Hand-over after the customer visit.

A maker of rack servers needs a dual-rotor hot-plug fan module for the front of a four-unit machine: 100,000 a year. A technician changes it while the server runs, with one hand and no tools, in under a minute.

**The bay is theirs and fixed** (seen from the front, measured from the middle of the opening):
- Opening 104.6 mm wide and 113.6 mm high; along both sides, stop ledges 4 mm wide, 97 mm behind the chassis face.
- Each side wall has two windows, 2 mm deep, from 14.5 to 20.5 mm above and below mid-height. Their front edges lie 2 mm behind the face. Between them the wall is cut away 24 mm high and 9 mm deep, with room for a finger beside it.
- The left wall has a groove 7 mm wide and 2 mm deep, 27 mm above the middle. The module must not go in upside down.
- Power socket centred 15 mm left and 46 mm below the middle: 2 x 4 ways, 3.0 mm pitch, 5 A a pin, holes for two 5 mm guide posts 20 mm apart. Parting it takes about 25 N. Nothing may reach more than 15 mm behind the stop.

**Targets**
- Carry off 450 W with the air warming by 15 °C, against 200 Pa. Hold that flow with one rotor stopped.
- Intake air up to 40 °C.
- 12 V, 5 A at most.
- 800 g at most.
- At most 3 mm proud of the face: the rack door closes there.
- Release by 10 N a finger at most; pull out by 45 N at most.
- From the front, nothing thicker than 5 mm may pass in.
- The housing must touch the bay electrically on all four sides and not rattle.
- Disk drives sit close by, so keep rotor vibration out of the chassis.
- Moulded plastic parts over 4 g: UL 94 V-0.

The maker is a sheet-metal and moulding shop. Its largest press is 200 t, and assembly is by hand.

# The design

**1. What the server asks of the air**

At 40 °C, air takes up 450 W at a 15 °C rise when 450 / (1.13 x 1005 x 15) = 0.0264 m³/s passes, so the fan needs 27 l/s. One stopped rotor must not end that flow.

**2. Rotors in line, not side by side**

Two fans side by side get about 51 mm each. With 48 mm throats and 25 mm hubs they offer 2,640 mm² together, and a stopped one becomes a hole through which air runs back, so each needs a flap. In line, both rotors use the whole bay. The largest common fan size that fits is 92 mm; 120 mm is too wide. An 88 mm throat round a 42 mm hub gives 4,700 mm², or 5.7 m/s at 27 l/s, and a stopped rotor opens no way back.

The rotors turn in opposite directions, so the rear one takes out the front one's swirl. The front has five blades and runs at 10,000 rpm; the rear has four. Each frame has three struts, which share no factor with five or four, so blades do not all pass struts together. Each stage is 38 mm deep, and the frames stand back to back with their struts in line.

**3. The fan sits high, the plug low**

The fan's axis is 6 mm above the middle. That leaves 15.9 mm between frame and floor for the plug and leads. Each stage has its own driver board and four leads, which run out through a hollow lower strut. With 24 W a stage, each supply pin carries 24 / 12 = 2 A of its 5 A.

**4. A box in two halves of one shape**

The box is 104 x 113 x 97 mm, 0.3 mm clear on each side. A single wrapped sheet would close round its forming punch, and the rear flanges would trap it there. So the box is two L-shaped halves with lips. Turned half round, the upper shape is the lower one; only the key and the rear screw ears differ.

The sheet is 0.6 mm zinc-coated S355, because the wall also supplies the contact springs. Fourteen fingers, 17 mm long and 4.2 mm wide, carry domes 0.5 mm high. Pressed flush, a finger sees 3 x 210,000 x 0.6 x 0.5 / (2 x 17²) = 327 MPa, under the 355 MPa yield. In 0.8 mm sheet the same finger would see 436 MPa and stay bent. The thicker sheet would also add about 62 g.

A rib 1.5 mm high on the left wall runs in the bay's groove. Upside down, it meets the bay's edge after about 4 mm.

**5. Two latches that are also the handle**

The door leaves 3 mm, so there is no room for a projecting handle. The bay's windows and finger cut-outs suggest a latch on each side, pinched by finger and thumb. Each latch is a red PC-ABS pocket that slides 3 mm inward on the edges of the grille's notch. Its hooks stand 2.2 mm out, 1.9 mm past the bay's wall, and end 0.8 mm inside the box when pinched. Two ledges reach 1.8 and 3.5 mm under the rim, so the pinching grip also pulls.

A snap arm moulded on the latch would be simpler. Only 11 mm lies between the grille's sheet and the fan's mounting plate, and a 1.2 mm arm that runs back over that length, bent 3 mm, strains 1.5 x 1.2 x 3 / 11² = 4.5%. That is too much for PC-ABS, so each latch gets two steel coil springs of 0.59 N/mm. They are compressed 2.8 mm at rest and 5.8 mm pinched: 3.3 N and 6.9 N a latch. A steel cage riveted to the grille seats them and stops the latch outward.

**6. A grille as open as the fan**

The grille is 0.8 mm DC01 with 316 slots of 5.8 x 2.7 mm. They open 4,850 mm², slightly more than the fan's annulus. The slots have 5,050 mm of cut edge, so punching them takes about 5,050 x 0.8 x 300 = 1.2 MN, or 120 t, which leaves room in a 200 t press for the outline.

**7. The fan hangs in silicone**

Screwing the frames to the box would lead the vibration straight into it. Eight silicone isolators hold the fan 3.5 mm from an inlet plate in front and a guard behind. The nearest screw tip is 1.9 mm away. A 5 mm foam sheet, squeezed to 3.5 mm, stops air leaking back round the frames.

**8. Impellers that stay centred when warm**

Frames and impellers are PBT-GF30 V0. A plastic hub pressed over the steel rotor would loosen as it warms. Instead a 12 mm spigot sits inside a recess in the rotor's end, where warmth tightens it, and three M2.5 screws clamp it. Tip clearance is 0.7 to 0.8 mm.

**9. A plug that finds its socket**

The plug floats 1 mm each way in the guard. Its pointed posts lead the body by 6 mm and gather (5 - 0.8) / 2 = 2.1 mm, enough for that float and the box's 0.3 mm of play.

**Making, at 100,000 a year**
- Shells, grille, cages, inlet plate, guard: progressive dies. Threads are tapped in drawn collars, since the sheet alone is too thin.
- Latch: injection moulded, opening along its stroke, with a slide from behind.
- Frame: injection moulded, with a core for the throat and two side slides.
- Impellers: two-plate moulds, so the blades must not overlap along the axis.
- Isolators: moulded silicone. Foam: steel-rule die. Springs: coiled. Boards: machine placed and reflowed.
- Bought: motors, plug, O-rings, push pins, rivets, screws.

**Assembly**
1. Screw each impeller to its motor, solder on the board with its leads, and balance the rotor. Add the O-ring and screw the motor into its frame.
2. Join the frames back to back with four push pins.
3. Pull in the isolators; add inlet plate with foam, guard and plug; cut off the isolators' outer tails.
4. Fit latches, springs and cages to the grille, and rivet the cages.
5. Slide the shell halves together, push the fan in from the front, and screw the seams and guard. The guard's screws are 50 mm apart above and 38 mm below, so it fits one way up.
6. Push on the grille and fix it with four screws.

**Check against the brief**
- Bay fit: met, 0.3 mm a side. Upside down: blocked by the rib.
- Behind the stop: met, 13.6 mm at the post tips.
- Proud of the face: met, 1.6 mm.
- Mass: met, about 720 g.
- Current: met when running, 48 W / 12 V = 4 A. Starting peaks are to be tested.
- 27 l/s at 200 Pa: to be tested; a straight line between each stage's rated 450 Pa and 66 l/s (140 CFM) gives both together about 530 Pa at 27 l/s.
- The same with one rotor stopped: to be tested. The stopped rotor is a resistance, and this is the least certain target. On the same line one stage gives 266 Pa, which leaves 66 Pa for the stopped rotor, grille and guard; their pressure drop must be worked out before release.
- 40 °C intake: to be tested, at the motors and boards.
- Release force: 6.9 N from the springs at full stroke; friction is to be tested.
- Pull: met by estimate, at nominal sizes. The fingers are pressed in 0.2 mm, 1.9 N each; 14 x 1.9 x 0.4 = 11 N, plus 25 N for the socket, is 36 N. Not shown at the tolerance limits: with every finger flush it would be 14 x 4.8 x 0.4 + 25 = 52 N, over the 45 N. The tolerances of box and bay must leave a gap of at least 0.13 mm a side.
- Openings: met; the slots are 2.7 mm across, and a pinched latch opens a gap of 3 mm.
- Contact on four sides: met at nominal sizes only. Even all of the module's 7 N would sink it only 0.12 mm on its six upper and lower fingers, which leaves the upper ones pressed in by 0.08 mm. Contact at the tolerance limits, and its resistance, are to be tested.
- Rattle: to be tested. All fingers touch the bay 26 mm behind the face, so the rear end can still move within its 0.3 mm of play. If it rattles, some fingers must move to the rear.
- Vibration: to be tested.
- V-0: specified for latches, frames, impellers and plug; the chosen grades must carry that rating at their thinnest points: the latch's walls are about 1.1 mm, and the lip of its rim thins to 0.8 mm.
- No tools: met. One hand, and under a minute: to be tested, since two fingertips some 88 mm apart must pull 36 N.

**Weak spots:** the contact fingers work within 8% of yield when pressed flush. Sheet tolerance and the notch at the root are not in that sum; if they use up the margin, the shell needs a stronger steel. Both stages share one plug. The module has no flap or outlet seal, so the bay must stop air running back while the module is out; the server maker has yet to say whether it does.

design.py (build123d, millimetres) builds the pieces and their assembly, and ends with product, the parts list, where each made piece names the folder of its shop programs. Its other words: bodies: what moves as one, the first standing still; joins: how the copies of a body hold; joints: a tree, each at 0 in the pose drawn; flexible: thin and springy; stops: copies that meet at the end of a range; springs: their two ends; cables: drawn only; order: each copy with the way it comes from, and how far; show: about six seconds of the product at work; set: formed after fitting; part_of: the larger machine; yearly: how many are made in a year; spec: the ratings, loads, sizes and flows of such a product; tools: tool points with their payload.

FILE: design.py
"""Dual-rotor hot-plug fan module: two counter-rotating 92 mm stages in a steel box with pinch latches."""
from math import cos, dist, pi, radians, sin, tan

from build123d import *


# Box. Its pieces are drawn about the middle of the grille's face, y toward the rear.
WIDTH, HEIGHT, DEPTH = 104, 113, 97
X, Z = WIDTH / 2, HEIGHT / 2
T, BEND_R, PLAY, DRAFT = 0.8, 0.8, 0.2, 0.6
JOGGLE = 1 / tan(radians(30))                              # run of a step for each mm of its depth
M3, M3_CLEAR, COLLAR_H, HEAD_H = 3, 3.6, 1, 0.8            # a tapped collar holds 3.6 turns; wafer heads lie flush
SINK_D, SINK_HOLE, SINK_CONE = 6, 4, 120                   # the flat cone of screws for thin sheet

# Shell: two halves, alike but for the key and the rear ears. Sizes on the wall are those of the right one
SHELL_T, SHELL_R, SHELL_COLLAR_H, TONGUE_PLAY = 0.6, 1, 0.8, 0.15
SHELL_EDGE = SHELL_R + SHELL_T
MOUTH, SEAM, SEAM_SCREW, DIMPLE_D = 13.5, 42.5, (37.8, 42), 5.8
LAPS, LAP_W, RELIEF = {(19, 46): SHELL_T + HEAD_H, (58, 88): SHELL_T}, 10.5, 1   # span: depth; the first lies under the screw's dimple
TOP_TONGUE, SIDE_TONGUES = 38, [(38.5, 53.5), (-50.5, -25.2)]
TOP_TONGUE_Y, SIDE_TONGUE_Y = 1.5, 6                       # tips under the grille's flanges
TOP_FINGERS, SIDE_FINGERS = [-40, -7.2, 25.6], [44, 21.7, -3.9, -36]
FINGER_TIP, FINGER_ROOT, FINGER_D, FINGER_W, FINGER_GAP = 26, 43, 6.5, 4.2, 1.2
DOME_D, DOME_TOP, DOME_H = 4.4, 2.6, 0.5                   # for 0.3 of play in the bay; pressed flush, a finger gives 4.8 N at 330 MPa
KEY_AT, KEY_L, KEY_W, KEY_H = (72, 27), 40, 3, 1.5         # rib on the left wall, in a groove of the bay: upside down it stops at the mouth
PORT_D, TOP_PORT, SIDE_PORT = 8.5, (17.3, 80.3), (74.5, 35.8)
ARROW_X, ARROW_YS, ARROW = 32.7, [25.3, 79.3], [(3.2, 2.2), (3.2, 1.1), (6.8, 1.1)]
DART_YS, DART_X, DART_D, DART_H = [16, 37.5, 59, 80.5], 48.8, 1, 0.4   # dimples beside the bend, not in it
TAB_Y, TAB_Z, TAB_W, TAB_NOTCH, TAB_RELIEF, RECESS = 22.5, -18.5, 12, 1.8, 5.5, 7.6
TAB_X = X - HEAD_H - SHELL_T
REAR_W, REAR_LIP, REAR_CORNER, CORNER_DROP = 80, 4, (9, 4.5), 0.8   # the corner ears stay low, so that the bends lead into the bay
REAR_EAR, REAR_SCREW_Z = (10, 8.6), 50.5
UPPER_SCREWS, LOWER_SCREWS = (-20, 30), (-4, 34)           # the lower ones flank the plug; the guard fits one way up only, to suit the key

# Grille
GRILLE_R, SKIRT, SKIRT_SHORT, CORNER_GAP, TOP_SCREW_Y = 0.5, 13.3, 11.3, 0.4, 5.3
SKIRT_STEPS = [(37.5, Z - T), (-51.5, TAB_Z - TAB_W / 2 + PLAY)]   # where the side flange is short
COLUMNS, ROWS, PITCH_X, PITCH_Z, SLOT = 13, 28, 7.1, 3.85, (5.8, 2.7, 0.6)
BLANK_X, BLANK_Z = 32, 23                                  # no slots round the latches
NOTCH_X, NOTCH_Z, RIM_Z, WINDOW_Z, WINDOW_Y = 38, 13.3, 15.5, 19.7, (2, 8.5)
RIVET_D, RIVET_HOLE, RIVET_HEAD, RIVET_AT = 2, 2.2, 3, (4.2, 27.3)
PEG_D, PEG_H, PEG_AT = 2, 0.4, (8.2, 24)

# Latch, drawn on the right. The bay's wall is notched 24 high between the two hooks, for the finger
RIM_X, RIM_END, RIM_H, RIM_R, RIM_BEVEL, GRIP_X, SCOOP_R, HOOK = 37.7, 50.5, 1.4, 0.7, 2.5, 44, 2.8, 2.2
VENTS, VENT_X, VENT_L, VENT_W = 6, 46.6, 4.6, 2
STROKE, LATCH_WALL, UNDERCUT, CAGE_X, CAGE_Y, CAGE_Z = 3, 1.2, 3.5, 32, (1.5, 10.8), 31
STEM_Y, STEM_Z, STEM_W, STEM_T, STEM_HEAD, NECK_W, NECK_L = 5, 16.2, 3.8, 2, 2, 1.8, 4.6
SPRING_D, SPRING_WIRE, SPRING_COILS, SPRING_FREE = 5.4, 0.45, 5, 11   # two a latch: 3.3 N at rest, 6.9 N pinched
BACK_X, POCKET_Z = NOTCH_X + STROKE, NOTCH_Z - PLAY - LATCH_WALL   # pinched, its back stops on the edge of the grille's notch
SPRING_L, STEM_ZS = BACK_X - CAGE_X - T, (-STEM_Z, STEM_Z)

# Fan: standard size 92, holes on an 82.5 square. A stage is drawn along z from the joint face
FAN, STAGE, FAN_PITCH, FAN_HOLE, FAN_Z = 92, 38, 82.5, 4.4, 6
THROAT, RING_D, FLANGE, WALL = 88, 91.8, 2.5, 2
HUB_D, HUB_H, POST_D, POST_AT, DOWEL_D, DOWEL_H, DOWEL_AT = 42, 6, 4, (6.5, 4), 3, 2, (42, 30)
STRUTS, STRUT_W, DUCT_W, DUCT_H, DUCT_PINCH = 3, 3, 3.4, 3.2, 2.7   # the struts' number shares no factor with the blades'
FOOT_D, MOTOR_PCD, MOTOR_THREAD, STATOR_D, SHAFT_D = 18, 11, 5, 31, 4
CUP_D, CUP_Z, CUP_END, SPIGOT_D, SPIGOT_H = 37, (12.7, 35), 2.5, 12, 1
DRIVE_PCD, M25, M25_CLEAR = 22, 2.5, 2.9
TIP_D, NOSE_R, SWEEP, CAMBER, BLADE_ROOT, BLADE_TIP = 86.9, 3, 10, 0.25, 3, 4   # blade widths round the circle
FRONT_BLADES, REAR_BLADES = (5, 14, 48), (4, 13, -46)      # count, height, wrap in degrees: 19 W at 10,000 rpm, 17 W at 9,000
BOARD_D, BOARD_HOLE, BOARD_T, BOARD_Z, CORD, CORD_SQUEEZED = 41, 18.3, 1.2, 10, 1.5, 1.2
COIL_PINS, COIL_HOLE = [(15.5 * cos(radians(a)), 15.5 * sin(radians(a))) for a in (80, 68)], 0.9
HALL_R, HALL_ANGLE = 15, 135                               # on the motor's side of the board, just inside the magnet's bore
LEAD_Y, LEAD_D, LEAD_HOLE, LEAD_WINDOW = -13.2, 1.5, 1.2, (11, 4.4, 1.5)
LEADS = {"red": 3.9, "black": 1.3, "yellow": -1.3, "blue": -3.9}   # 20 AWG: 12 V, ground, tachometer, PWM

# Fan mounting and plug
GAP, FOAM_T, FOAM_HOLE, WIPE, HEX, HEX_PITCH = 3.5, 5, 10, 0.4, 5, 6
PIN_GRIP, PIN_SPREAD, PIN_CORE = (4.5, 5.5), 5.6, 2.4      # push pins: the two flanges lie in the middle of their grip
TAIL, TAIL_D, STUB = 9, 2.6, 1.4
PLATE_X, PLATE_Z, GUARD_Y = X - SHELL_EDGE - PLAY, Z - 3.2, DEPTH - SHELL_T - T
FAN_Y = GUARD_Y - GAP - STAGE
INLET_Y = FAN_Y - STAGE - GAP
PLUG_AT, PLUG_W, PLUG_H, PLUG_IN, PLUG_OUT, PLUG_PITCH, FLOAT = (-15, -46), 13, 7.4, 7, 9, 3, 1
GUIDE_X, GUIDE_D, GUIDE_LEAD, GUIDE_CONE, GUIDE_TIP = 10, 5, 6, 4, 0.8   # the posts gather 2.1: the plug's float of 1, and 0.9 for bay, box and socket

CORNERS = [(i * FAN_PITCH / 2, j * FAN_PITCH / 2) for i in (-1, 1) for j in (-1, 1)]
MOUNTS = [(x, z + FAN_Z) for x, z in CORNERS]
GUARD_SCREWS = [(s * x, s * REAR_SCREW_Z) for s, xs in ((1, UPPER_SCREWS), (-1, LOWER_SCREWS)) for x in xs]
PLUG_PINS = [((i - 1.5) * PLUG_PITCH, j * PLUG_PITCH / 2) for j in (1, -1) for i in range(4)]
SLOTS = [((i - (COLUMNS - 1) / 2) * PITCH_X, (j - (ROWS - 1) / 2) * PITCH_Z) for j in range(ROWS) for i in range(COLUMNS)]
SLOTS = [(u, v) for u, v in SLOTS if abs(u) < BLANK_X or abs(v) > BLANK_Z]
HONEYCOMB = [((i + j / 2) * HEX_PITCH, FAN_Z + j * HEX_PITCH * sin(radians(60))) for i in range(-12, 13) for j in range(-8, 9)]
HONEYCOMB = [p for p in HONEYCOMB if dist(p, (0, FAN_Z)) < THROAT / 2 and all(dist(p, screw) > HEX_PITCH + 1 for screw in GUARD_SCREWS)]
BOARD = Pos(0, 0, BOARD_Z + BOARD_T) * Rot(0, 180, 0)   # its parts face the frame's hub
ON_BASE = (Align.CENTER, Align.CENTER, Align.MIN)


def block(xs, ys, zs, mode=Mode.ADD):
    """A box between two values on each axis."""
    with Locations((sum(xs) / 2, sum(ys) / 2, sum(zs) / 2)):
        Box(*[abs(b - a) for a, b in (xs, ys, zs)], mode=mode)


def folded(plane, points, spans, r=BEND_R, t=T):
    """Bent sheet: its middle line in the plane, and the spans that it covers along the plane's normal."""
    with BuildSketch() as section:
        with BuildLine():
            FilletPolyline(*points, radius=r + t / 2)
        trace(line_width=t)
    for a, b in spans:
        extrude(plane.offset(a) * section.face(), b - a, dir=plane.z_dir)


def turned(points):
    """A solid of revolution about z from (radius, z) points."""
    with BuildPart() as body:
        with BuildSketch(Plane.XZ):
            Polygon(*points, align=None)
        revolve(axis=Axis.Z)
    return body.part


def facing(at, way):
    return Plane(at, z_dir=way, x_dir=(1, 0, 0) if way[1] else (0, 1, 0))


def pad(top, h):
    """A flat top, raised h at 45 degrees."""
    with BuildPart() as form:
        extrude(Pos(0, 0, h) * top, -h, taper=-45)
    return form.part


def emboss(at, way, form):
    """Presses the form out of the shell's sheet."""
    place = facing(at, way)
    add(place * form)
    add(place.offset(-SHELL_T) * form, mode=Mode.SUBTRACT)


def collar(at, way, t=T, h=COLLAR_H):
    """An extruded collar, tapped M3."""
    with Locations(facing(at, way)):
        Cylinder((M3 + t) / 2, h, align=ON_BASE)
        Cylinder(M3 / 2, 2 * h, mode=Mode.SUBTRACT)


def countersink(at, way, d=SINK_D, hole=SINK_HOLE, cone=SINK_CONE):
    with Locations(facing(at, way)):
        CounterSinkHole(hole / 2, d / 2, depth=T, counter_sink_angle=cone)


def finger_slot():
    """The cut round a grounding finger, tip at the origin, root toward +y."""
    length = FINGER_ROOT - FINGER_TIP
    with BuildSketch() as slot:
        for grow, mode in ((FINGER_GAP, Mode.ADD), (0, Mode.SUBTRACT)):
            Circle(FINGER_D / 2 + grow, mode=mode)
            Rectangle(FINGER_W + 2 * grow, length, align=(Align.CENTER, Align.MIN), mode=mode)
        fillet(slot.vertices().group_by(Axis.Y)[-1], T / 2)
    return slot.sketch


def make_shell(screw_xs, key=False):
    """Top, left wall and bottom lip; turned half round, the lower half is floor, right wall and top lip."""
    t, slot = SHELL_T, finger_slot()
    x, z, back, step, lap = X - t / 2, Z - t / 2, DEPTH - SHELL_EDGE, MOUTH - 0.5, SEAM + 0.5 + t * JOGGLE
    along_y = Plane((0, 0, 0), x_dir=(0, 0, 1), z_dir=(0, 1, 0))   # sketched as (z, x)
    screws, inset = [(at, REAR_SCREW_Z) for at in screw_xs], T + TONGUE_PLAY
    dome = turned([(0, 0), (DOME_D / 2, 0), (DOME_TOP / 2, DOME_H), (0, DOME_H)])
    with BuildSketch() as dart:
        Circle(DART_D / 2)
    with BuildSketch() as dimple:
        Circle(DIMPLE_D / 2)
    with BuildSketch() as recess:
        RectangleRounded(RECESS, RECESS, 1)
    with BuildSketch() as rib:
        RectangleRounded(KEY_L, KEY_W, 1)
    with BuildPart() as shell:
        folded(along_y, [(z, SEAM), (z, -x), (-z, -x), (-z, -SEAM - PLAY)], [(MOUTH, back)], SHELL_R, t)
        # laps of the seam, between reliefs
        for (a, b), down in LAPS.items():
            block((-lap - RELIEF, -SEAM), (a - RELIEF, b + RELIEF), (-Z, t - Z), Mode.SUBTRACT)
            folded(along_y, [(-z, -lap - RELIEF), (-z, -lap), (down - z, down * JOGGLE - lap), (down - z, LAP_W - SEAM)], [(a, b)], t, t)
        # tongues under the grille: its screw clamps the top one, the side ones have play
        folded(Plane.YZ, [(MOUTH, z), (step, z), (step - T * JOGGLE, z - T), (TOP_TONGUE_Y, z - T)], [(-TOP_TONGUE, TOP_TONGUE)], t, t)
        folded(Plane.XY, [(-x, MOUTH), (-x, step), (inset - x, step - inset * JOGGLE), (inset - x, SIDE_TONGUE_Y)], [(-b, -a) for a, b in SIDE_TONGUES], t, t)
        block((-X, 3 * T - X), (0, CAGE_Y[1] + PLAY), (0, CAGE_Z + 1), Mode.SUBTRACT)
        # rear flanges round the guard, with ears for its screws and at the corners
        folded(Plane.YZ, [(back - 1, z), (DEPTH - t / 2, z), (DEPTH - t / 2, Z - REAR_LIP)], [(-REAR_W / 2, REAR_W / 2)], SHELL_R, t)
        folded(Plane.XY, [(-x, back - 1), (-x, DEPTH - t / 2), (REAR_LIP + 1 - X, DEPTH - t / 2)], [(SHELL_EDGE - Z, Z - SHELL_EDGE)], SHELL_R, t)
        with BuildSketch(Plane.XZ.offset(-DEPTH)):
            with Locations(*screws):
                RectangleRounded(*REAR_EAR, 1.5)
            with Locations(*[(-REAR_W / 2 - 0.5, s * (Z - CORNER_DROP - REAR_CORNER[1] / 2)) for s in (-1, 1)]):
                RectangleRounded(*REAR_CORNER, 0.5, align=(Align.MAX, Align.CENTER))
        extrude(amount=t)
        with BuildSketch(Plane.XY.offset(Z)):
            with Locations(*[(at, FINGER_TIP) for at in TOP_FINGERS]):
                add(slot)
            with Locations(TOP_PORT):
                Circle(PORT_D / 2)
            with Locations(*[(ARROW_X, y) for y in ARROW_YS]):
                Polygon((0, 0), *[(u, -v) for u, v in ARROW], *ARROW[::-1], align=None)
        extrude(amount=-t, mode=Mode.SUBTRACT)
        with BuildSketch(Plane((-X, 0, 0), x_dir=(0, 0, -1), z_dir=(1, 0, 0))):   # as (z on the right wall, y)
            with Locations(*[(at, FINGER_TIP) for at in SIDE_FINGERS]):
                add(slot)
            with Locations(SIDE_PORT[::-1]):
                Circle(PORT_D / 2)
            with Locations((TAB_Z, MOUTH)):
                Rectangle(TAB_W, 2 * TAB_NOTCH)
                with GridLocations(TAB_W, 0, 2, 1):
                    SlotOverall(2 * TAB_RELIEF, RELIEF, rotation=90)
        extrude(amount=t, mode=Mode.SUBTRACT)
        for at in TOP_FINGERS:
            emboss((at, FINGER_TIP, Z), (0, 0, 1), dome)
        for at in SIDE_FINGERS:
            emboss((-X, FINGER_TIP, -at), (-1, 0, 0), dome)
        for y in DART_YS:
            emboss((-DART_X, y, t - Z), (0, 0, 1), pad(dart.sketch, DART_H))
        emboss((t - X, TAB_Y, -TAB_Z), (1, 0, 0), pad(recess.sketch, HEAD_H))
        emboss((*SEAM_SCREW, Z - t), (0, 0, -1), pad(dimple.sketch, HEAD_H))
        if key:
            emboss((-X, *KEY_AT), (-1, 0, 0), pad(rib.sketch, KEY_H))
        ears = [facing((sx, DEPTH, sz), (0, 1, 0)) for sx, sz in screws]
        with Locations(facing((-TAB_X, TAB_Y, -TAB_Z), (1, 0, 0)), (*SEAM_SCREW, Z - HEAD_H), (0, TOP_SCREW_Y, Z - T), *ears):
            Cylinder(M3_CLEAR / 2, 2 * t, mode=Mode.SUBTRACT)
        collar((-SEAM_SCREW[0], SEAM_SCREW[1], 2 * t + HEAD_H - Z), (0, 0, 1), t, SHELL_COLLAR_H)
    return shell.part


def make_grille():
    x, z, edge = X - T / 2, Z - T / 2, GRILLE_R + T
    tab, side = (TAB_Z - TAB_W / 2 + PLAY, TAB_Z + TAB_W / 2 - PLAY), (X - T, X)
    with BuildPart() as half:   # the top and the right flange; the other two are the same, half a turn on
        folded(Plane.YZ, [(T / 2, z - 2), (T / 2, z), (SKIRT, z)], [(edge - X, X - edge)], GRILLE_R)
        folded(Plane.XY, [(x - 2, T / 2), (x, T / 2), (x, SKIRT)], [(edge - Z, Z - edge)], GRILLE_R)
        block((-X, X), (edge + CORNER_GAP, SKIRT), (Z - T, Z))
        block(side, (edge + CORNER_GAP, SKIRT), (T + 0.1 - Z, Z - T - 0.1))
        block((X - 3, X), (0, WINDOW_Y[0]), (-RIM_Z, RIM_Z), Mode.SUBTRACT)
        block(side, WINDOW_Y, (-WINDOW_Z, WINDOW_Z), Mode.SUBTRACT)
        block((-TOP_TONGUE - 0.5, TOP_TONGUE + 0.5), (SKIRT_SHORT, SKIRT), (Z - T, Z), Mode.SUBTRACT)
        for zs in SKIRT_STEPS:
            block(side, (SKIRT_SHORT, SKIRT), zs, Mode.SUBTRACT)
        folded(Plane.XY, [(x, SKIRT), (x, SKIRT + 0.5), (TAB_X - T / 2, SKIRT + 0.5 + X - TAB_X), (TAB_X - T / 2, TAB_Y + 4)], [tab], GRILLE_R)
        collar((TAB_X - T, TAB_Y, TAB_Z), (-1, 0, 0))
        countersink((0, TOP_SCREW_Y, Z), (0, 0, 1))
        for s in (-1, 1):
            countersink((X, RIVET_AT[0], s * RIVET_AT[1]), (1, 0, 0), RIVET_HEAD, RIVET_HOLE, 90)
            for level, mode in ((X - T, Mode.ADD), (X, Mode.SUBTRACT)):   # half-sheared pegs locate the cage
                with Locations(facing((level, PEG_AT[0], s * PEG_AT[1]), (-1, 0, 0))):
                    Cylinder(PEG_D / 2, PEG_H, align=ON_BASE, mode=mode)
    with BuildPart() as slot:
        with BuildSketch(Plane.XZ):
            RectangleRounded(*SLOT)
        extrude(amount=2 * T, both=True)
    with BuildPart() as grille:
        with BuildSketch(Plane.XZ):
            Rectangle(2 * (X - edge), 2 * (Z - edge))
            with GridLocations(2 * X, 0, 2, 1):   # notches of the latches
                RectangleRounded(2 * (X - NOTCH_X), 2 * NOTCH_Z, 0.6, mode=Mode.SUBTRACT)
                Rectangle(2 * (edge + CORNER_GAP), 2 * RIM_Z, mode=Mode.SUBTRACT)
        extrude(amount=-T)
        add([half.part, half.part.rotate(Axis.Y, 180)])
        with Locations(*[(u, 0, v) for u, v in SLOTS]):
            add(slot.part, mode=Mode.SUBTRACT)
    return grille.part


def latch_pocket():
    """The room for a fingertip. It steps in behind the rim, and again behind the grille's face: two ledges to pull by."""
    floor, wall = WINDOW_Y[1] - PLAY - LATCH_WALL, GRIP_X - UNDERCUT
    with BuildPart() as pocket:
        with BuildSketch(Plane.YZ.offset(X)):
            with Locations((-PLAY - 0.1, 0)):
                Rectangle(floor + PLAY + 0.1, 2 * POCKET_Z, align=(Align.MIN, Align.CENTER))
        extrude(amount=wall - X, taper=DRAFT)
        fillet([e for e in pocket.edges() if e.center().Y > 1 and e.center().X < X - 1], SCOOP_R)
        block((wall, BACK_X + LATCH_WALL), (-1, T + PLAY + LATCH_WALL), (-POCKET_Z, POCKET_Z), Mode.SUBTRACT)
    return pocket.part


def latch_mouth(grow=0, inward=0):
    """The opening in the rim, in the plane of the grille."""
    with BuildSketch(Plane.XZ) as mouth:
        end, near, far = GRIP_X - grow - inward, POCKET_Z - 0.8 + grow, POCKET_Z - 0.2 + grow
        Polygon((end, -near), (X, -far), (X, far), (end, near), align=None)
        fillet(mouth.vertices().group_by(Axis.X)[0], 2.5 + grow)
    return mouth.sketch


def make_latch():
    front, rear, ear = WINDOW_Y[0] + PLAY, WINDOW_Y[1] - PLAY, WINDOW_Z - PLAY
    wall, guide, slope = NOTCH_Z - PLAY, RIM_Z - PLAY, (X - RIM_X) * tan(radians(DRAFT))
    with BuildPart() as rim:
        with BuildSketch():
            Polygon((RIM_X, -PLAY - slope), (RIM_X, slope - PLAY - RIM_H), (X, -PLAY - RIM_H), (X, -PLAY), align=None)
        extrude(amount=RIM_Z, both=True)
        with BuildSketch(Plane.XZ) as plan:
            Polygon((RIM_X, 1 - RIM_Z), (X, -RIM_Z), (X, RIM_Z), (RIM_X, RIM_Z - 1), align=None)
            fillet(plan.vertices().group_by(Axis.X)[0], 2.5)
        extrude(amount=3, mode=Mode.INTERSECT)
        extrude(latch_mouth(), 3, mode=Mode.SUBTRACT)
        fillet([e for e in rim.faces().sort_by(Axis.Y)[0].edges() if e.center().X < X - 1], RIM_R)
        loft([Pos(0, -RIM_H + 0.4, 0) * latch_mouth(-0.1), Pos(0, -PLAY - RIM_H, 0) * latch_mouth(0.3, RIM_BEVEL)], mode=Mode.SUBTRACT)   # leads the finger in
    with BuildPart() as latch:
        # pocket wall, a rib that runs behind the grille's face, and an ear in the window, above and below
        side = [(-PLAY - 0.4, wall), (T + PLAY, wall), (T + PLAY, guide), (front, guide), (front, ear), (rear, ear)]
        with BuildSketch(Plane.YZ.offset(X)):
            Polygon(*side, *[(y, -z) for y, z in side[::-1]], align=None)
        extrude(amount=X - BACK_X, dir=(-1, 0, 0), taper=DRAFT)
        chamfer([e for e in latch.faces().sort_by(Axis.X)[0].edges() if abs(e.center().Y) < 0.5 < abs(e.center().Z)], 0.5)
        with BuildSketch(Plane.YZ.offset(X)), Locations((rear, 0)):   # the pocket's inner end
            Rectangle(rear - T - PLAY, 2 * wall, align=(Align.MAX, Align.CENTER))
        extrude(amount=X - GRIP_X + UNDERCUT + LATCH_WALL, dir=(-1, 0, 0), taper=DRAFT)
        extrude(latch_mouth(), 1, mode=Mode.SUBTRACT)
        add(rim.part)
        add(latch_pocket(), mode=Mode.SUBTRACT)
        block((RIM_END, X), (-3, -PLAY / 2), (-RIM_Z, RIM_Z), Mode.SUBTRACT)
        for s in (-1, 1):   # hooks: square catch toward the front, ramp toward the rear
            with BuildSketch(Plane.XY.offset(s * (guide + ear) / 2)) as hook:
                Polygon((X, front), (X + HOOK, front + 0.1), (X + HOOK, front + 1.8), (X, rear), align=None)
                fillet(hook.vertices().group_by(Axis.X)[-1], 0.5)
            extrude(amount=(ear - guide) / 2, both=True)
        with BuildSketch(Plane.YZ.offset(BACK_X)):   # stems carry the springs; their heads, behind the cage, are the outer stop
            with Locations(*[(STEM_Y, z) for z in STEM_ZS]):
                Rectangle(STEM_T, STEM_W)
        extrude(amount=CAGE_X - STEM_HEAD - BACK_X, taper=DRAFT)
        add(latch_hollows(), mode=Mode.SUBTRACT)
    return latch.part

def latch_hollows():
    """What opens to the rear: the vents, the cores of the ears and the necks of the stems."""
    back = Plane.XZ.offset(-WINDOW_Y[1])
    with BuildPart() as hollows:
        with BuildSketch(back):
            with Locations((VENT_X, 0)), GridLocations(0, PITCH_Z, 1, VENTS):
                RectangleRounded(VENT_L, VENT_W, 0.5)
        extrude(amount=3)
        with BuildSketch(back):
            with Locations(((BACK_X + X) / 2, 0)), GridLocations(0, POCKET_Z + WINDOW_Z - PLAY, 1, 2):
                RectangleRounded(X - BACK_X - 3, WINDOW_Z - POCKET_Z - 3, 0.6)
        extrude(amount=WINDOW_Y[1] - WINDOW_Y[0] - PLAY - LATCH_WALL, taper=DRAFT)
        for z in STEM_ZS:
            for s in (-1, 1):
                block((CAGE_X, CAGE_X + NECK_L), (STEM_Y - STEM_T, WINDOW_Y[1]), (z + s * NECK_W / 2, z + s * (STEM_W / 2 + 0.5)))
    return hollows.part


def make_cage():
    """Hat section on the grille's side flange: seat of the springs and outer stop of the latch, whose blow falls beside the legs."""
    foot, leg, bridge = X - 1.5 * T, WINDOW_Z + T / 2, CAGE_X + T / 2
    with BuildPart() as cage:
        folded(Plane.XZ, [(foot, CAGE_Z), (foot, leg), (bridge, leg), (bridge, -leg), (foot, -leg), (foot, -CAGE_Z)], [(-CAGE_Y[1], -CAGE_Y[0])])
        with BuildSketch(Plane.YZ):
            for s in (-1, 1):
                with Locations((RIVET_AT[0], s * RIVET_AT[1])):
                    Circle(RIVET_HOLE / 2)
                with Locations((PEG_AT[0], s * PEG_AT[1])):
                    Circle(PEG_D / 2 + 0.15)
                with Locations((0, s * STEM_Z)):   # forks for the stems' necks
                    RectangleRounded(2 * (STEM_Y + PLAY) + STEM_T, NECK_W + 2 * PLAY, 0.4)
        extrude(amount=X, mode=Mode.SUBTRACT)
    return cage.part


def make_spring():
    with BuildPart() as spring:
        Cylinder(SPRING_D / 2, SPRING_L, align=ON_BASE)
        Cylinder(SPRING_D / 2 - SPRING_WIRE, SPRING_L, align=ON_BASE, mode=Mode.SUBTRACT)
    return spring.part


def inlet_cuts(mount_d, notch):
    """Throat, isolator holes and notches for the grille's tabs, in the inlet plate and in its seal."""
    with BuildSketch(Plane.XZ.offset(-INLET_Y)) as cuts:
        with Locations((0, FAN_Z)):
            Circle(THROAT / 2)
        with Locations(*MOUNTS):
            Circle(mount_d / 2)
        with Locations((X, TAB_Z), (-X, -TAB_Z)):
            RectangleRounded(2 * notch[0], notch[1], 0.8)
    return cuts.sketch


def make_inlet_plate():
    y, z = INLET_Y - T / 2, Z - 1.5 * T - SHELL_T
    with BuildPart() as plate:
        folded(Plane.YZ, [(TOP_TONGUE_Y, z), (y, z), (y, -z), (TOP_TONGUE_Y, -z)], [(-TOP_TONGUE, TOP_TONGUE)])
        with BuildSketch(Plane.XZ.offset(-INLET_Y)):
            RectangleRounded(2 * PLATE_X, 2 * (PLATE_Z - PLAY), 2)
        extrude(amount=T)
        extrude(inlet_cuts(FAN_HOLE, (X - TAB_X + T + COLLAR_H + 0.4, TAB_W + 1)), T, mode=Mode.SUBTRACT)
        for s in (-1, 1):
            collar((0, TOP_SCREW_Y, s * (z - T / 2)), (0, 0, -s))
    return plate.part


def make_seal():
    """Foam on the inlet plate, drawn free: the fan squeezes it by 30%, and its rim wipes the walls and the tabs."""
    with BuildPart() as seal:
        with BuildSketch(Plane.XZ.offset(-INLET_Y)):
            RectangleRounded(2 * (X - SHELL_T + WIPE), 2 * (Z - SHELL_T + WIPE), 1)
        extrude(amount=-FOAM_T)
        extrude(inlet_cuts(FOAM_HOLE, (X - TAB_X + T - WIPE, TAB_W - 2 * (PLAY + WIPE))), -FOAM_T, mode=Mode.SUBTRACT)
    return seal.part


def make_guard():
    with BuildPart() as vent:
        with BuildSketch(Plane.XZ):
            RegularPolygon(HEX / 2, 6, major_radius=False, rotation=30)
        extrude(amount=2 * T, both=True)
    with BuildPart() as guard:
        with BuildSketch(Plane.XZ.offset(-GUARD_Y)):
            RectangleRounded(2 * PLATE_X, 2 * PLATE_Z, 2)
            with Locations(*MOUNTS):
                Circle(FAN_HOLE / 2, mode=Mode.SUBTRACT)
            with Locations((PLUG_AT[0], PLUG_AT[1] + PLUG_H / 2 + FLOAT)):   # the plug floats in this slot
                RectangleRounded(PLUG_W + 2 * FLOAT, 20, 0.5, align=(Align.CENTER, Align.MAX), mode=Mode.SUBTRACT)
        extrude(amount=-T)
        for sx, sz in GUARD_SCREWS:
            collar((sx, GUARD_Y, sz), (0, -1, 0))
        with Locations(*[(u, GUARD_Y, v) for u, v in HONEYCOMB]):
            add(vent.part, mode=Mode.SUBTRACT)
    return guard.part


def frame_waist(reach):
    """The room between the flanges, which opens both ways for the side cores."""
    inner = FLANGE + FAN_PITCH / 2 * tan(radians(DRAFT))
    outer = inner - reach * tan(radians(DRAFT))
    with BuildPart() as waist:
        with BuildSketch(Plane.XZ):
            Polygon((-reach, outer), (0, inner), (reach, outer), (reach, STAGE - outer), (0, STAGE - inner), (-reach, STAGE - outer), align=None)
        extrude(amount=reach, both=True)
        Cylinder(RING_D / 2, STAGE, align=ON_BASE, mode=Mode.SUBTRACT)
    return waist.part


def frame_dish():
    """The hollow under the motor, with the leads' window and duct, whose narrow end grips them. The gate's post misses that of the other frame."""
    with BuildPart() as dish:
        Cone(HUB_D / 2 - WALL, HUB_D / 2 - WALL - 0.3, HUB_H - WALL, align=ON_BASE)
        with Locations(POST_AT):
            Cone(POST_D / 2 - 0.3, POST_D / 2, HUB_H - WALL, align=ON_BASE, mode=Mode.SUBTRACT)
        fillet(dish.faces().sort_by(Axis.Z)[-1].edges(), 0.6)
        with BuildSketch(Plane.XY.offset(HUB_H)), Locations((0, LEAD_Y - 0.2)):
            RectangleRounded(*LEAD_WINDOW)
        extrude(amount=-WALL - 1)
        for width, end in ((DUCT_W, THROAT / 2 - 1), (DUCT_PINCH, FAN / 2)):
            with BuildSketch(Plane.XZ.offset(HUB_D / 2 - 2 * WALL)):
                Trapezoid(width + 0.1, DUCT_H, 88, align=(Align.CENTER, Align.MIN))
            extrude(amount=end - HUB_D / 2 + 2 * WALL)
    return dish.part


def make_frame():
    mouth = THROAT / 2 + STAGE * tan(radians(DRAFT))
    with BuildPart() as frame:
        with BuildSketch():
            RectangleRounded(FAN, FAN, (FAN - FAN_PITCH) / 2)
            with Locations(*CORNERS):
                Circle(FAN_HOLE / 2, mode=Mode.SUBTRACT)
        extrude(amount=STAGE)
        add(frame_waist(FAN), mode=Mode.SUBTRACT)
        add(turned([(0, 0), (THROAT / 2, 0), (mouth, STAGE), (0, STAGE)]), mode=Mode.SUBTRACT)
        seat, ledge = FOOT_D / 2 + 0.07, BOARD_Z - CORD_SQUEEZED   # a ring centres the motor, and its O-ring clamps the board on the motor's shoulder
        add(turned([(0, 0), (HUB_D / 2, 0), (HUB_D / 2 - 0.2, HUB_H), (seat + 1.75, HUB_H), (seat + 1.65, ledge),
                    (seat + 0.3, ledge), (seat + 0.04, ledge - 0.3), (seat, HUB_H), (0, HUB_H)]))
        for n in range(STRUTS):   # the first is hollow
            width, height = (STRUT_W, HUB_H - 0.4) if n else (DUCT_W + 3.4, HUB_H - 1)
            with BuildSketch(Plane.XZ.rotated((0, 0, 360 * n / STRUTS)).offset(HUB_D / 2 - 1)) as strut:
                Trapezoid(width, height, 86, align=(Align.CENTER, Align.MIN))
                fillet(strut.vertices().group_by(Axis.Y)[-1], width / 4)
            extrude(amount=(THROAT - HUB_D) / 2 + 1.5)
        add(frame_dish(), mode=Mode.SUBTRACT)
        with BuildSketch(Plane.XY.offset(HUB_H)):
            with PolarLocations(MOTOR_PCD / 2, 3, 90):
                Circle(M3_CLEAR / 2)
        extrude(amount=-WALL, mode=Mode.SUBTRACT)
        with BuildSketch():   # a dowel and its hole register the two frames
            with Locations(DOWEL_AT):
                Circle(DOWEL_D / 2 - 0.08)
            with Locations(POST_AT):
                Circle(POST_D / 2 - 0.3)
        extrude(amount=-DOWEL_H, taper=DRAFT)
        chamfer(frame.edges().group_by(Axis.Z)[0], 0.3)
        with Locations((-DOWEL_AT[0], DOWEL_AT[1])):
            Cylinder(DOWEL_D / 2, 2 * FLANGE, align=ON_BASE, mode=Mode.SUBTRACT)
    return frame.part


def blade_sections(height, wrap):
    """Level and angle; the blade is flattest at its leading edge."""
    for f in (0, 0.25, 0.5, 0.75, 1):
        yield CUP_Z[0] + f * height, wrap * f - abs(wrap) * CAMBER * f * (1 - f)


def blade_point(r, angle, aside=0):
    a = radians(angle + SWEEP * (r - HUB_D / 2) / (TIP_D - HUB_D) * 2) + aside / r
    return r * cos(a), r * sin(a)


def under_blade(height, wrap, reach):
    """The room between a blade and the skirt's plane, closed by a wall that leans 5 degrees."""
    way, root = (1 if wrap > 0 else -1), HUB_D / 2 - 1
    with BuildPart() as room:
        for z, angle in blade_sections(height, wrap):
            back = wrap + way * (2 + 5 * (1 - (z - CUP_Z[0]) / height))
            corners = [(root, angle), (TIP_D / 2 + 1, angle), (reach, angle), (reach + 6, (angle + back) / 2), (reach, back), (root, back)]
            with BuildSketch(Plane.XY.offset(z)):
                Polygon(*[blade_point(*c) for c in corners[::way]], align=None)
        loft()
    return room.part


def make_impeller(count, height, wrap):
    (skirt, top), root, tip = CUP_Z, HUB_D / 2 - 1, TIP_D / 2 + 1
    with BuildPart() as blade:
        for z, angle in blade_sections(height, wrap):
            with BuildSketch(Plane.XY.offset(z)):
                corners = (root, -BLADE_ROOT), (tip, -BLADE_TIP), (tip, BLADE_TIP), (root, BLADE_ROOT)
                Polygon(*[blade_point(r, angle, w / 2) for r, w in corners], align=None)
        loft()
        with BuildSketch():   # its plan leaves a land on both edges
            corners = (root, 0), (tip, 0), (2 * tip, wrap / 2), (tip, wrap), (root, wrap)
            Polygon(*[blade_point(*c) for c in corners[::1 if wrap > 0 else -1]], align=None)
            Circle(TIP_D / 2, mode=Mode.INTERSECT)
        extrude(amount=STAGE, mode=Mode.INTERSECT)
    with BuildPart() as pad:   # under a blade the hub's draft runs the other way
        add(under_blade(height, wrap, TIP_D / 2 + 6))
        add(turned([(0, skirt), (HUB_D / 2 + 0.1, skirt), (HUB_D / 2 + 0.4, top), (0, top)]), mode=Mode.INTERSECT)
    with BuildPart() as impeller:
        add(turned([(0, skirt), (HUB_D / 2, skirt), (HUB_D / 2 - 0.45, top + WALL), (0, top + WALL)]))
        fillet(impeller.edges().sort_by(Axis.Z)[-1], NOSE_R)
        with PolarLocations(0, count):
            add(blade.part)
            add(pad.part)
        add(impeller_bore(), mode=Mode.SUBTRACT)
    return impeller.part


def impeller_bore():
    """Clears the rotor cup. A spigot, which warmth only tightens, centres it in the cup's end, and three screws clamp it there."""
    (skirt, top), spigot = CUP_Z, SPIGOT_D / 2 - 0.02
    with BuildPart() as hollow:
        add(turned([(0, skirt), (CUP_D / 2 + 0.55, skirt), (CUP_D / 2 + 0.25, top), (spigot, top),
                    (spigot, top - SPIGOT_H + 0.3), (spigot - 0.3, top - SPIGOT_H), (0, top - SPIGOT_H)]))
        fillet(hollow.edges().group_by(Axis.Z)[-1].sort_by(SortBy.RADIUS)[-1], 1)
        with Locations((0, 0, top)), PolarLocations(DRIVE_PCD / 2, 3):
            Cylinder(M25_CLEAR / 2, WALL, align=ON_BASE)
    return hollow.part


def make_board():
    with BuildPart() as board:
        with BuildSketch():
            Circle(BOARD_D / 2)
            Circle(BOARD_HOLE / 2, mode=Mode.SUBTRACT)
            with Locations(*COIL_PINS):
                Circle(COIL_HOLE / 2, mode=Mode.SUBTRACT)
            with Locations(*[(x, LEAD_Y) for x in LEADS.values()]):
                Circle(LEAD_HOLE / 2, mode=Mode.SUBTRACT)
        extrude(amount=BOARD_T)
    return board.part


def make_isolator():
    """z = 0 on the fan's flange. Pulled in by its tails, a barb snaps behind the flange, another behind the sheet, whose tail is then cut off."""
    neck, barb, body, tail, sheet = FAN_HOLE / 2, 3, 4, TAIL_D / 2, GAP + T
    inner = [(0, TAIL), (tail, TAIL), (tail, 3.5), (barb, 0.8), (barb, 0), (neck, 0)]
    outer = [(neck, 0), (barb, 0), (barb, 0.5), (tail, STUB), (0, STUB)]
    return turned([*[(r, -FLANGE - z) for r, z in inner], (neck, 0), (body, 0), (body, GAP), (neck, GAP), *[(r, sheet + z) for r, z in outer]])


# Bought parts

def make_stator():
    """Foot, bearing tube and wound core, with the coil's two pins. The board lies on the shoulder of the coil's plastic former."""
    shoulder, top = BOARD_Z + BOARD_T, CUP_Z[1] - 3.2
    with BuildPart() as stator:
        add(turned([(0, HUB_H), (FOOT_D / 2, HUB_H), (FOOT_D / 2, shoulder), (STATOR_D / 2 + 1, shoulder), (STATOR_D / 2 + 1, shoulder + 0.8),
                    (STATOR_D / 2, shoulder + 0.8), (STATOR_D / 2, top - 3), (6, top - 3), (6, top), (SHAFT_D / 2 + 0.02, top),
                    (SHAFT_D / 2 + 0.02, shoulder), (0, shoulder)]))
        block((-LEAD_WINDOW[0] / 2, LEAD_WINDOW[0] / 2), (LEAD_Y + 2, -STATOR_D), (shoulder, shoulder + 3), Mode.SUBTRACT)   # room for the leads' solder
        with Locations(BOARD), PolarLocations(HALL_R, 1, HALL_ANGLE):   # and for the Hall latch
            Box(5, 5, 4, mode=Mode.SUBTRACT)
        with Locations(BOARD), Locations(*COIL_PINS):
            Cylinder(COIL_HOLE / 2 - 0.1, BOARD_T + 1, align=ON_BASE)
        with Locations((0, 0, HUB_H)), PolarLocations(MOTOR_PCD / 2, 3, 90):
            Cylinder(M3 / 2, MOTOR_THREAD, align=ON_BASE, mode=Mode.SUBTRACT)
    return stator.part


def make_rotor():
    """Steel cup with its magnet ring and shaft; its end has a recess and three tapped holes."""
    skirt, top = CUP_Z
    with BuildPart() as rotor:
        add(turned([(0, skirt), (SHAFT_D / 2, skirt), (SHAFT_D / 2, top - 3.1), (4, top - 3.1), (4, top - CUP_END), (STATOR_D / 2 + 0.5, top - CUP_END),
                    (STATOR_D / 2 + 0.5, skirt), (CUP_D / 2, skirt), (CUP_D / 2, top - 1.2), (CUP_D / 2 - 1.2, top), (0, top)]))
        with Locations((0, 0, top)):
            Hole(SPIGOT_D / 2, SPIGOT_H + 0.3)
            with PolarLocations(DRIVE_PCD / 2, 3):
                Hole(M25 / 2, CUP_END)
    return rotor.part


def make_o_ring():
    with BuildPart() as ring:
        Torus((FOOT_D + CORD) / 2, CORD / 2)
    return ring.part


def make_plug():
    """Eight ways at 3.0 pitch, keyed, between two guide posts, with a groove for the guard; z = 0 on the guard's inner face."""
    ear, tip = GUIDE_X + GUIDE_D / 2 + PLAY, PLUG_OUT + GUIDE_LEAD
    post = turned([(0, T + 1), (GUIDE_D / 2, T + 1), (GUIDE_D / 2, tip - GUIDE_CONE), (GUIDE_TIP / 2, tip), (0, tip)])
    with BuildPart() as plug:
        block((-PLUG_W / 2, PLUG_W / 2), (-PLUG_H / 2, PLUG_H / 2), (-PLUG_IN, PLUG_OUT))
        chamfer(plug.edges().group_by(Axis.Z)[-1], 0.8)
        for zs in ((-1.2, 0), (T + 0.1, T + 2.1)):
            block((-ear, ear), (-PLUG_H / 2 - 1.8, PLUG_H / 2 + 1.8), zs)
        with GridLocations(2 * GUIDE_X, 0, 2, 1):
            add(post)
        block((1, 2.5), (-PLUG_H / 2 - 1, 0), (T + 1, PLUG_OUT - 1))
        with Locations(*[(x, y, PLUG_OUT) for x, y in PLUG_PINS]):
            Box(1.8, 1.8, 12, mode=Mode.SUBTRACT)
    return plug.part


def make_push_pin():
    """Snap rivet, drawn as set: its four legs go in straight, and its drive pin then spreads them against the hole's far edge, which draws the flanges together."""
    shank, tip = FAN_HOLE / 2, 2 * FLANGE + 3
    with BuildPart() as pin:
        add(turned([(0, 2.2), (2.6, 2.2), (3, 1.2), (3.4, 1.2), (3.4, 0), (shank, 0), (shank, -PIN_GRIP[0]),
                    (PIN_SPREAD / 2, -PIN_GRIP[1] - 0.7), (shank, -tip), (0, -tip)]))
        with BuildSketch(Plane.XY.offset(-1)):   # slits between the legs
            with PolarLocations(0, 2, angular_range=180):
                Rectangle(PIN_SPREAD + 1, 0.6)
            Circle(PIN_CORE / 2, mode=Mode.SUBTRACT)
        extrude(amount=-tip, mode=Mode.SUBTRACT)
    return pin.part


def make_screw(head, length, d=M3):
    """With a cross recess; head is its outline from the shank outward."""
    with BuildPart() as screw:
        add(turned([(0, -length), (d / 2 - 0.3, -length), (d / 2, 0.3 - length), *head, (0, head[-1][1])]))
        with Locations((0, 0, head[-1][1])), PolarLocations(0, 2, angular_range=180):
            Box(2.6, 0.6, 1.4, mode=Mode.SUBTRACT)
    return screw.part


def make_rivet():
    r, head = RIVET_D / 2, RIVET_HEAD / 2
    return turned([(0, 0), (head, 0), (r, r - head), (r, -2 * T), (head, -2 * T), (head - 0.3, -2 * T - 0.7), (0, -2 * T - 0.7)])


# Places. The domes of the lower fingers lie at z = 0.
BOX = Location((0, 0, Z + DOME_H))
HALVES = [BOX, BOX * Rot(0, 180, 0)]
STAGES = [BOX * Pos(0, FAN_Y, FAN_Z) * Rot(0, 0, a) * Rot(90, 0, 0) for a in (0, 180)]
PLUG = BOX * Pos(PLUG_AT[0], GUARD_Y, PLUG_AT[1]) * Rot(-90, 0, 0)

if __name__ == "__main__":
    latch, cage, spring, frame, board, o_ring = make_latch(), make_cage(), make_spring(), make_frame(), make_board(), make_o_ring()
    stator, rotor, isolator, push_pin, rivet = make_stator(), make_rotor(), make_isolator(), make_push_pin(), make_rivet()
    cone = tan(radians(90 - SINK_CONE / 2))
    flush_screw = make_screw([(M3 / 2, cone * (M3 - SINK_D) / 2), (2.85, cone * (2.85 - SINK_D / 2)), (2.85, 0.1)], 4)
    wafer_screw = make_screw([(M3 / 2, 0), (2.75, 0), (2.75, 0.5), (2.45, HEAD_H)], 3)
    hub_screw = make_screw([(M25 / 2, 0), (2.75, 0), (2.75, 0.5), (2.45, HEAD_H)], 5, M25)
    motor_screw = make_screw([(M3 / 2, 0), (2.8, 0), (2.8, 1.5), (1.6, 2.4)], 6)
    wafer_at = [*[at * p for p in (Pos(*SEAM_SCREW, Z - HEAD_H), Pos(X - HEAD_H, TAB_Y, TAB_Z) * Rot(0, 90, 0)) for at in HALVES],
                *[BOX * Pos(x, DEPTH, z) * Rot(-90, 0, 0) for x, z in GUARD_SCREWS]]
    motor_at = [p * Pos(0, 0, HUB_H - WALL) * Rot(180, 0, 0) for p in PolarLocations(MOTOR_PCD / 2, 3, 90)]
    assembly = Compound(children=[
        HALVES[0] * make_shell(UPPER_SCREWS, key=True),  # Shell-1
        HALVES[1] * make_shell(LOWER_SCREWS),  # Lower shell-1
        BOX * make_grille(),  # Grille-1
        *[at * latch for at in HALVES],  # Latch
        *[at * cage for at in HALVES],  # Latch cage
        *[at * Pos(CAGE_X + T, STEM_Y, z) * Rot(0, 90, 0) * spring for at in HALVES for z in STEM_ZS],  # Latch spring
        *[at * Pos(X, RIVET_AT[0], s * RIVET_AT[1]) * Rot(0, 90, 0) * rivet for at in HALVES for s in (-1, 1)],  # Rivet
        BOX * make_inlet_plate(),  # Inlet plate-1
        BOX * make_seal(),  # Air seal-1
        BOX * make_guard(),  # Rear guard-1
        PLUG * make_plug(),  # Plug-1
        *[at * frame for at in STAGES],  # Fan frame
        *[at * BOARD * board for at in STAGES],  # Driver board
        *[at * Pos(0, 0, BOARD_Z - CORD_SQUEEZED / 2) * o_ring for at in STAGES],  # O-ring
        *[at * stator for at in STAGES],  # Motor stator
        *[at * rotor for at in STAGES],  # Motor rotor
        STAGES[0] * make_impeller(*FRONT_BLADES),  # Front impeller-1
        STAGES[1] * make_impeller(*REAR_BLADES),  # Rear impeller-1
        *[at * Pos(x, y, STAGE) * isolator for at in STAGES for x, y in CORNERS],  # Isolator
        *[STAGES[0] * Pos(x, y, FLANGE) * push_pin for x, y in CORNERS],  # Push pin
        *[at * Pos(0, TOP_SCREW_Y, Z) * flush_screw for at in HALVES],  # Flush screw
        *[at * wafer_screw for at in wafer_at],  # Wafer screw
        *[at * p * motor_screw for at in STAGES for p in motor_at],  # Motor screw
        *[at * p * Pos(0, 0, CUP_Z[1] + WALL) * hub_screw for at in STAGES for p in PolarLocations(DRIVE_PCD / 2, 3)],  # Impeller screw
    ])


def point(place, *at):
    return [round(v, 2) for v in (place * Pos(*at)).position]

def lead(stage, way):
    """One wire: from its pad, through the hub and the hollow strut, along the floor to the plug."""
    colour = list(LEADS)[way]
    x = -LEADS[colour]
    at, out = STAGES[stage], 1 - 2 * stage
    u, v = LEAD_D * (0.5 if x > 0 else -0.5), LEAD_D * (0.55 if abs(x) > 2 else 1.55)
    pin = PLUG_PINS[way + 4 * stage]
    through = [(point(at, x, LEAD_Y, BOARD_Z), [0, out, 0]), (point(at, x, LEAD_Y, HUB_H - WALL), [0, out, 0]),
               (point(at, u, 1.5 - HUB_D / 2, v), [0, 0, -1]), (point(at, u, -FAN / 2 - 0.5, v), [0, 0, -1]),
               (point(PLUG, pin[0] + 4, pin[1] + 2, -PLUG_IN - 16), [-0.4, 1, 0]), (point(PLUG, *pin, -PLUG_IN), [0, 1, 0])]
    return {"d": LEAD_D, "finish": f"{colour} plastic", "through": [["box", p, d] for p, d in through]}


def copies(name, *numbers):
    return [f"{name}-{n}" for n in numbers]


def put(names, way, travel):
    return {"put": names, "from": way, "travel": travel}


def stage_steps(n, impeller, out):
    three = 3 * n - 2, 3 * n - 1, 3 * n
    return {"group": f"stage {n}", "steps": [
        {"put": [f"Motor stator-{n}", f"Motor rotor-{n}"]}, put([impeller], [0, out, 0], 30), put(copies("Impeller screw", *three), [0, out, 0], 10),
        put([f"Driver board-{n}"], [0, -out, 0], 10), put([f"O-ring-{n}"], [0, -out, 0], 10),
        put([f"Fan frame-{n}"], [0, -out, 0], 45), put(copies("Motor screw", *three), [0, -out, 0], 12)]}


def latch_steps(n, out):
    """The cage comes along the stems and so presses the springs back, slides into the necks, and settles on its pegs."""
    lift = [-out * (X - TAB_X + PLAY), 0, 0]   # clear of the pegs and the grille's tab
    return [put([f"Latch-{n}"], [out, 0, 0], 30), put(copies("Latch spring", 2 * n - 1, 2 * n), [-out, 0, 0], 15),
            {"put": [f"Latch cage-{n}"], "path": [lift, [0, STEM_Y, 0], [-out * 8, 0, 0], [0, 25, 0]], "aside": {f"Latch-{n}": lift}},
            put(copies("Rivet", 2 * n - 1, 2 * n), [out, 0, 0], 8)]


def male(start, end, d=M3, pitch=0.5):
    return [{"male": True, "d": d, "pitch": pitch, "from": [0, 0, start], "to": [0, 0, end]}]


def tapped(d, pitch, places, start, end):
    return [{"male": False, "d": d, "pitch": pitch, "from": point(p, 0, 0, start), "to": point(p, 0, 0, end)} for p in places]


HARD_STEEL = {"material": "structural steel S355", "finish": "zinc steel"}
BLACK_ZINC = "#202020 zinc steel"   # dark behind the grille
FAN_PLASTIC = {"material": "PBT-GF30 V0", "finish": "black plastic"}
MOTOR = "fan motor, brushless outer rotor, for a 92 x 38 stage, 12 V 24 W 10000 rpm 140 CFM 450 Pa"   # flow and pressure are the whole stage's
SIDES = [("right latch", 1, 1), ("left latch", 2, -1)]

product = {
    "name": "Dual-rotor hot-plug server fan module",
    "yearly": 100000,
    "part_of": "rack server",
    "pieces": {
        "Shell": {"folder": "shell", **HARD_STEEL},
        "Lower shell": {"folder": "lower_shell", **HARD_STEEL},
        "Grille": {"folder": "grille", "material": "steel DC01", "finish": "#403e3e paint"},
        "Latch": {"folder": "latch", "material": "PC-ABS V0", "finish": "#cf2a4e plastic"},
        "Latch cage": {"folder": "latch_cage", **HARD_STEEL, "finish": BLACK_ZINC},
        "Latch spring": {"folder": "latch_spring", "material": "stainless steel 304", "finish": "stainless steel"},
        "Inlet plate": {"folder": "inlet_plate", "material": "steel DC01", "finish": BLACK_ZINC},
        "Air seal": {"folder": "air_seal", "material": "foam", "finish": "black foam"},   # flame-retardant polyurethane with an adhesive back
        "Rear guard": {"folder": "rear_guard", "material": "galvanised steel DX51D", "finish": "zinc steel"},
        "Fan frame": {"folder": "fan_frame", **FAN_PLASTIC},
        "Front impeller": {"folder": "front_impeller", **FAN_PLASTIC},
        "Rear impeller": {"folder": "rear_impeller", **FAN_PLASTIC},
        "Driver board": {"folder": "driver_board", "material": "FR4", "finish": "green"},
        "Isolator": {"folder": "isolator", "material": "silicone", "finish": "grey rubber"},
        "Motor stator": {"bought": MOTOR, "material": "steel", "finish": "copper", "grams": 65,
                         "threads": tapped(M3, 0.5, PolarLocations(MOTOR_PCD / 2, 3, 90), HUB_H, HUB_H + MOTOR_THREAD)},
        "Motor rotor": {"bought": MOTOR, "material": "steel", "finish": "zinc steel", "grams": 45,
                        "threads": tapped(M25, 0.45, PolarLocations(DRIVE_PCD / 2, 3), CUP_Z[1], CUP_Z[1] - CUP_END)},
        "O-ring": {"bought": "ORING 18x1.5"},
        "Plug": {"bought": "blind-mate panel connector with guide posts, 2 x 4 ways, 3.0 pitch, 5 A, ground first, float 1", "material": "PA6 V0", "finish": "black plastic", "grams": 4},
        "Push pin": {"bought": "nylon snap rivet with drive pin, for holes of 4.4, grip 4.5 to 5.5", "material": "PA6", "finish": "black plastic", "grams": 0.2, "flexible": True},
        "Rivet": {"bought": "countersunk rivet 2 x 1.6", "material": "steel", "finish": "blackened steel", "grams": 0.1, "set": True},
        "Flush screw": {"bought": "countersunk screw M3x4 for thin sheet, 120 degree head, locking patch", "material": "steel", "finish": "zinc steel", "grams": 0.3, "threads": male(-1, -4)},
        "Wafer screw": {"bought": "wafer head screw M3x3, locking patch", "material": "steel", "finish": "zinc steel", "grams": 0.3, "threads": male(0, -3)},
        "Motor screw": {"bought": "pan head screw ISO 7045 M3x6, locking patch", "material": "steel", "finish": "zinc steel", "grams": 0.7, "threads": male(0, -6)},
        "Impeller screw": {"bought": "wafer head screw M2.5x5, locking patch", "material": "steel", "finish": "blackened steel", "grams": 0.3, "threads": male(0, -5, M25, 0.45)},
    },
    "bodies": {"box": ["Lower shell-1"], "front rotor": ["Motor rotor-1", "Front impeller-1", *copies("Impeller screw", 1, 2, 3)],
               "rear rotor": ["Motor rotor-2", "Rear impeller-1", *copies("Impeller screw", 4, 5, 6)], "right latch": ["Latch-1"], "left latch": ["Latch-2"]},
    "joins": [["Air seal-1", "Inlet plate-1", "glue"],
              *[[f"Driver board-{n}", f"Motor stator-{n}", "solder"] for n in (1, 2)],
              *[[f"Rivet-{n}", f"Latch cage-{(n + 1) // 2}", "stake"] for n in range(1, 5)],
              *[[f"Push pin-{n}", "Fan frame-2", "snap"] for n in range(1, 5)],
              *[[f"Isolator-{n}", other, "snap"] for n in range(1, 9) for other in (("Fan frame-1", "Inlet plate-1") if n < 5 else ("Fan frame-2", "Rear guard-1"))]],
    "joints": [*[{"name": name, "type": "hinge", "on": "box", "moves": name, "at": point(at, 0, 0, STAGE / 2), "axis": [0, out, 0]}
                 for name, at, out in zip(("front rotor", "rear rotor"), STAGES, (-1, 1))],
               *[{"name": name, "type": "slide", "on": "box", "moves": name, "at": point(BOX, out * VENT_X, STEM_Y, 0), "axis": [-out, 0, 0], "range": [0, STROKE]}
                 for name, n, out in SIDES]],
    "stops": [{"joint": name, "at": at, "between": [f"Latch-{n}", stop]} for name, n, out in SIDES for at, stop in ((0, f"Latch cage-{n}"), (STROKE, "Grille-1"))],
    "springs": [{"copy": f"Latch spring-{2 * n - 1 + i}", "from": ["box", point(HALVES[n - 1], CAGE_X + T, STEM_Y, z)], "to": [name, point(HALVES[n - 1], BACK_X, STEM_Y, z)]}
                for name, n, out in SIDES for i, z in enumerate(STEM_ZS)],
    "cables": [lead(stage, way) for stage in (0, 1) for way in range(4)],
    # leads are soldered to each board before it goes on and crimped into the plug, each rotor is balanced with its impeller on,
    # and the isolators' outer tails are cut off once the fan hangs
    "order": [
        stage_steps(1, "Front impeller-1", -1), stage_steps(2, "Rear impeller-1", 1),
        {"group": "inlet", "steps": [{"put": ["Inlet plate-1"]}, put(["Air seal-1"], [0, 1, 0], 15)]},
        {"group": "fan", "steps": [
            {"put": ["@stage 1"]}, put(["@stage 2"], [0, 1, 0], 20),
            *[{"put": [f"Push pin-{n + 1}"], "path": [[0, -10, 0], [x / 3, 0, z / 3]]} for n, (x, z) in enumerate(CORNERS)],
            put(copies("Isolator", 1, 2, 3, 4), [0, -1, 0], 20), put(copies("Isolator", 5, 6, 7, 8), [0, 1, 0], 20),
            put(["@inlet"], [0, -1, 0], 20), put(["Rear guard-1"], [0, 1, 0], 15), put(["Plug-1"], [0, 0, -1], 20)]},
        {"group": "front", "steps": [{"put": ["Grille-1"]}, *latch_steps(1, 1), *latch_steps(2, -1)]},
        {"put": ["Lower shell-1"]}, put(["Shell-1"], [-1, 0, 0], 110), put(["@fan"], [0, -1, 0], 110),
        put(["Wafer screw-1"], [0, 0, 1], 10), put(["Wafer screw-2"], [0, 0, -1], 10), put(copies("Wafer screw", 5, 6, 7, 8), [0, 1, 0], 10),
        put(["@front"], [0, -1, 0], 35), put(["Flush screw-1"], [0, 0, 1], 10), put(["Flush screw-2"], [0, 0, -1], 10),
        put(["Wafer screw-3"], [1, 0, 0], 10), put(["Wafer screw-4"], [-1, 0, 0], 10)],
    "show": [{"move": {"right latch": STROKE, "left latch": STROKE}, "seconds": 1}, {"move": {"right latch": 0, "left latch": 0}, "seconds": 0.6},
             {"move": {"front rotor": 1800, "rear rotor": 1620}, "seconds": 4.4, "steady": True}],
    "spec": {"size": [WIDTH + 2 * HOOK, PLAY + RIM_H + GUARD_Y + PLUG_OUT + GUIDE_LEAD, HEIGHT + 2 * DOME_H], "grams": 720, "volts": 12, "watts": 48,
             "rpm": 10000, "mates": [["Fan frame-1", "fan 92"], ["Inlet plate-1", "fan 92 seat"]],
             "loads": [{"on": "Latch-1", "newtons": 30, "way": [0, -1, 0]}, {"on": "Plug-1", "newtons": 30, "way": [0, -1, 0]}],
             "flows": [{"of": "air", "in": point(BOX, 0, INLET_Y / 2, FAN_Z), "out": point(BOX, HUB_D / 2, GUARD_Y - GAP / 2, FAN_Z)}],
             "swap": {"pull": [0, -1, 0], "grip": "Latch-1", "release": "right latch", "tools": False},   # both latches are pinched and pulled together
             "air": {"in": [0, -1, 0], "watts": 450, "rise": 15}, "floats": {"Plug-1": FLOAT}},
}
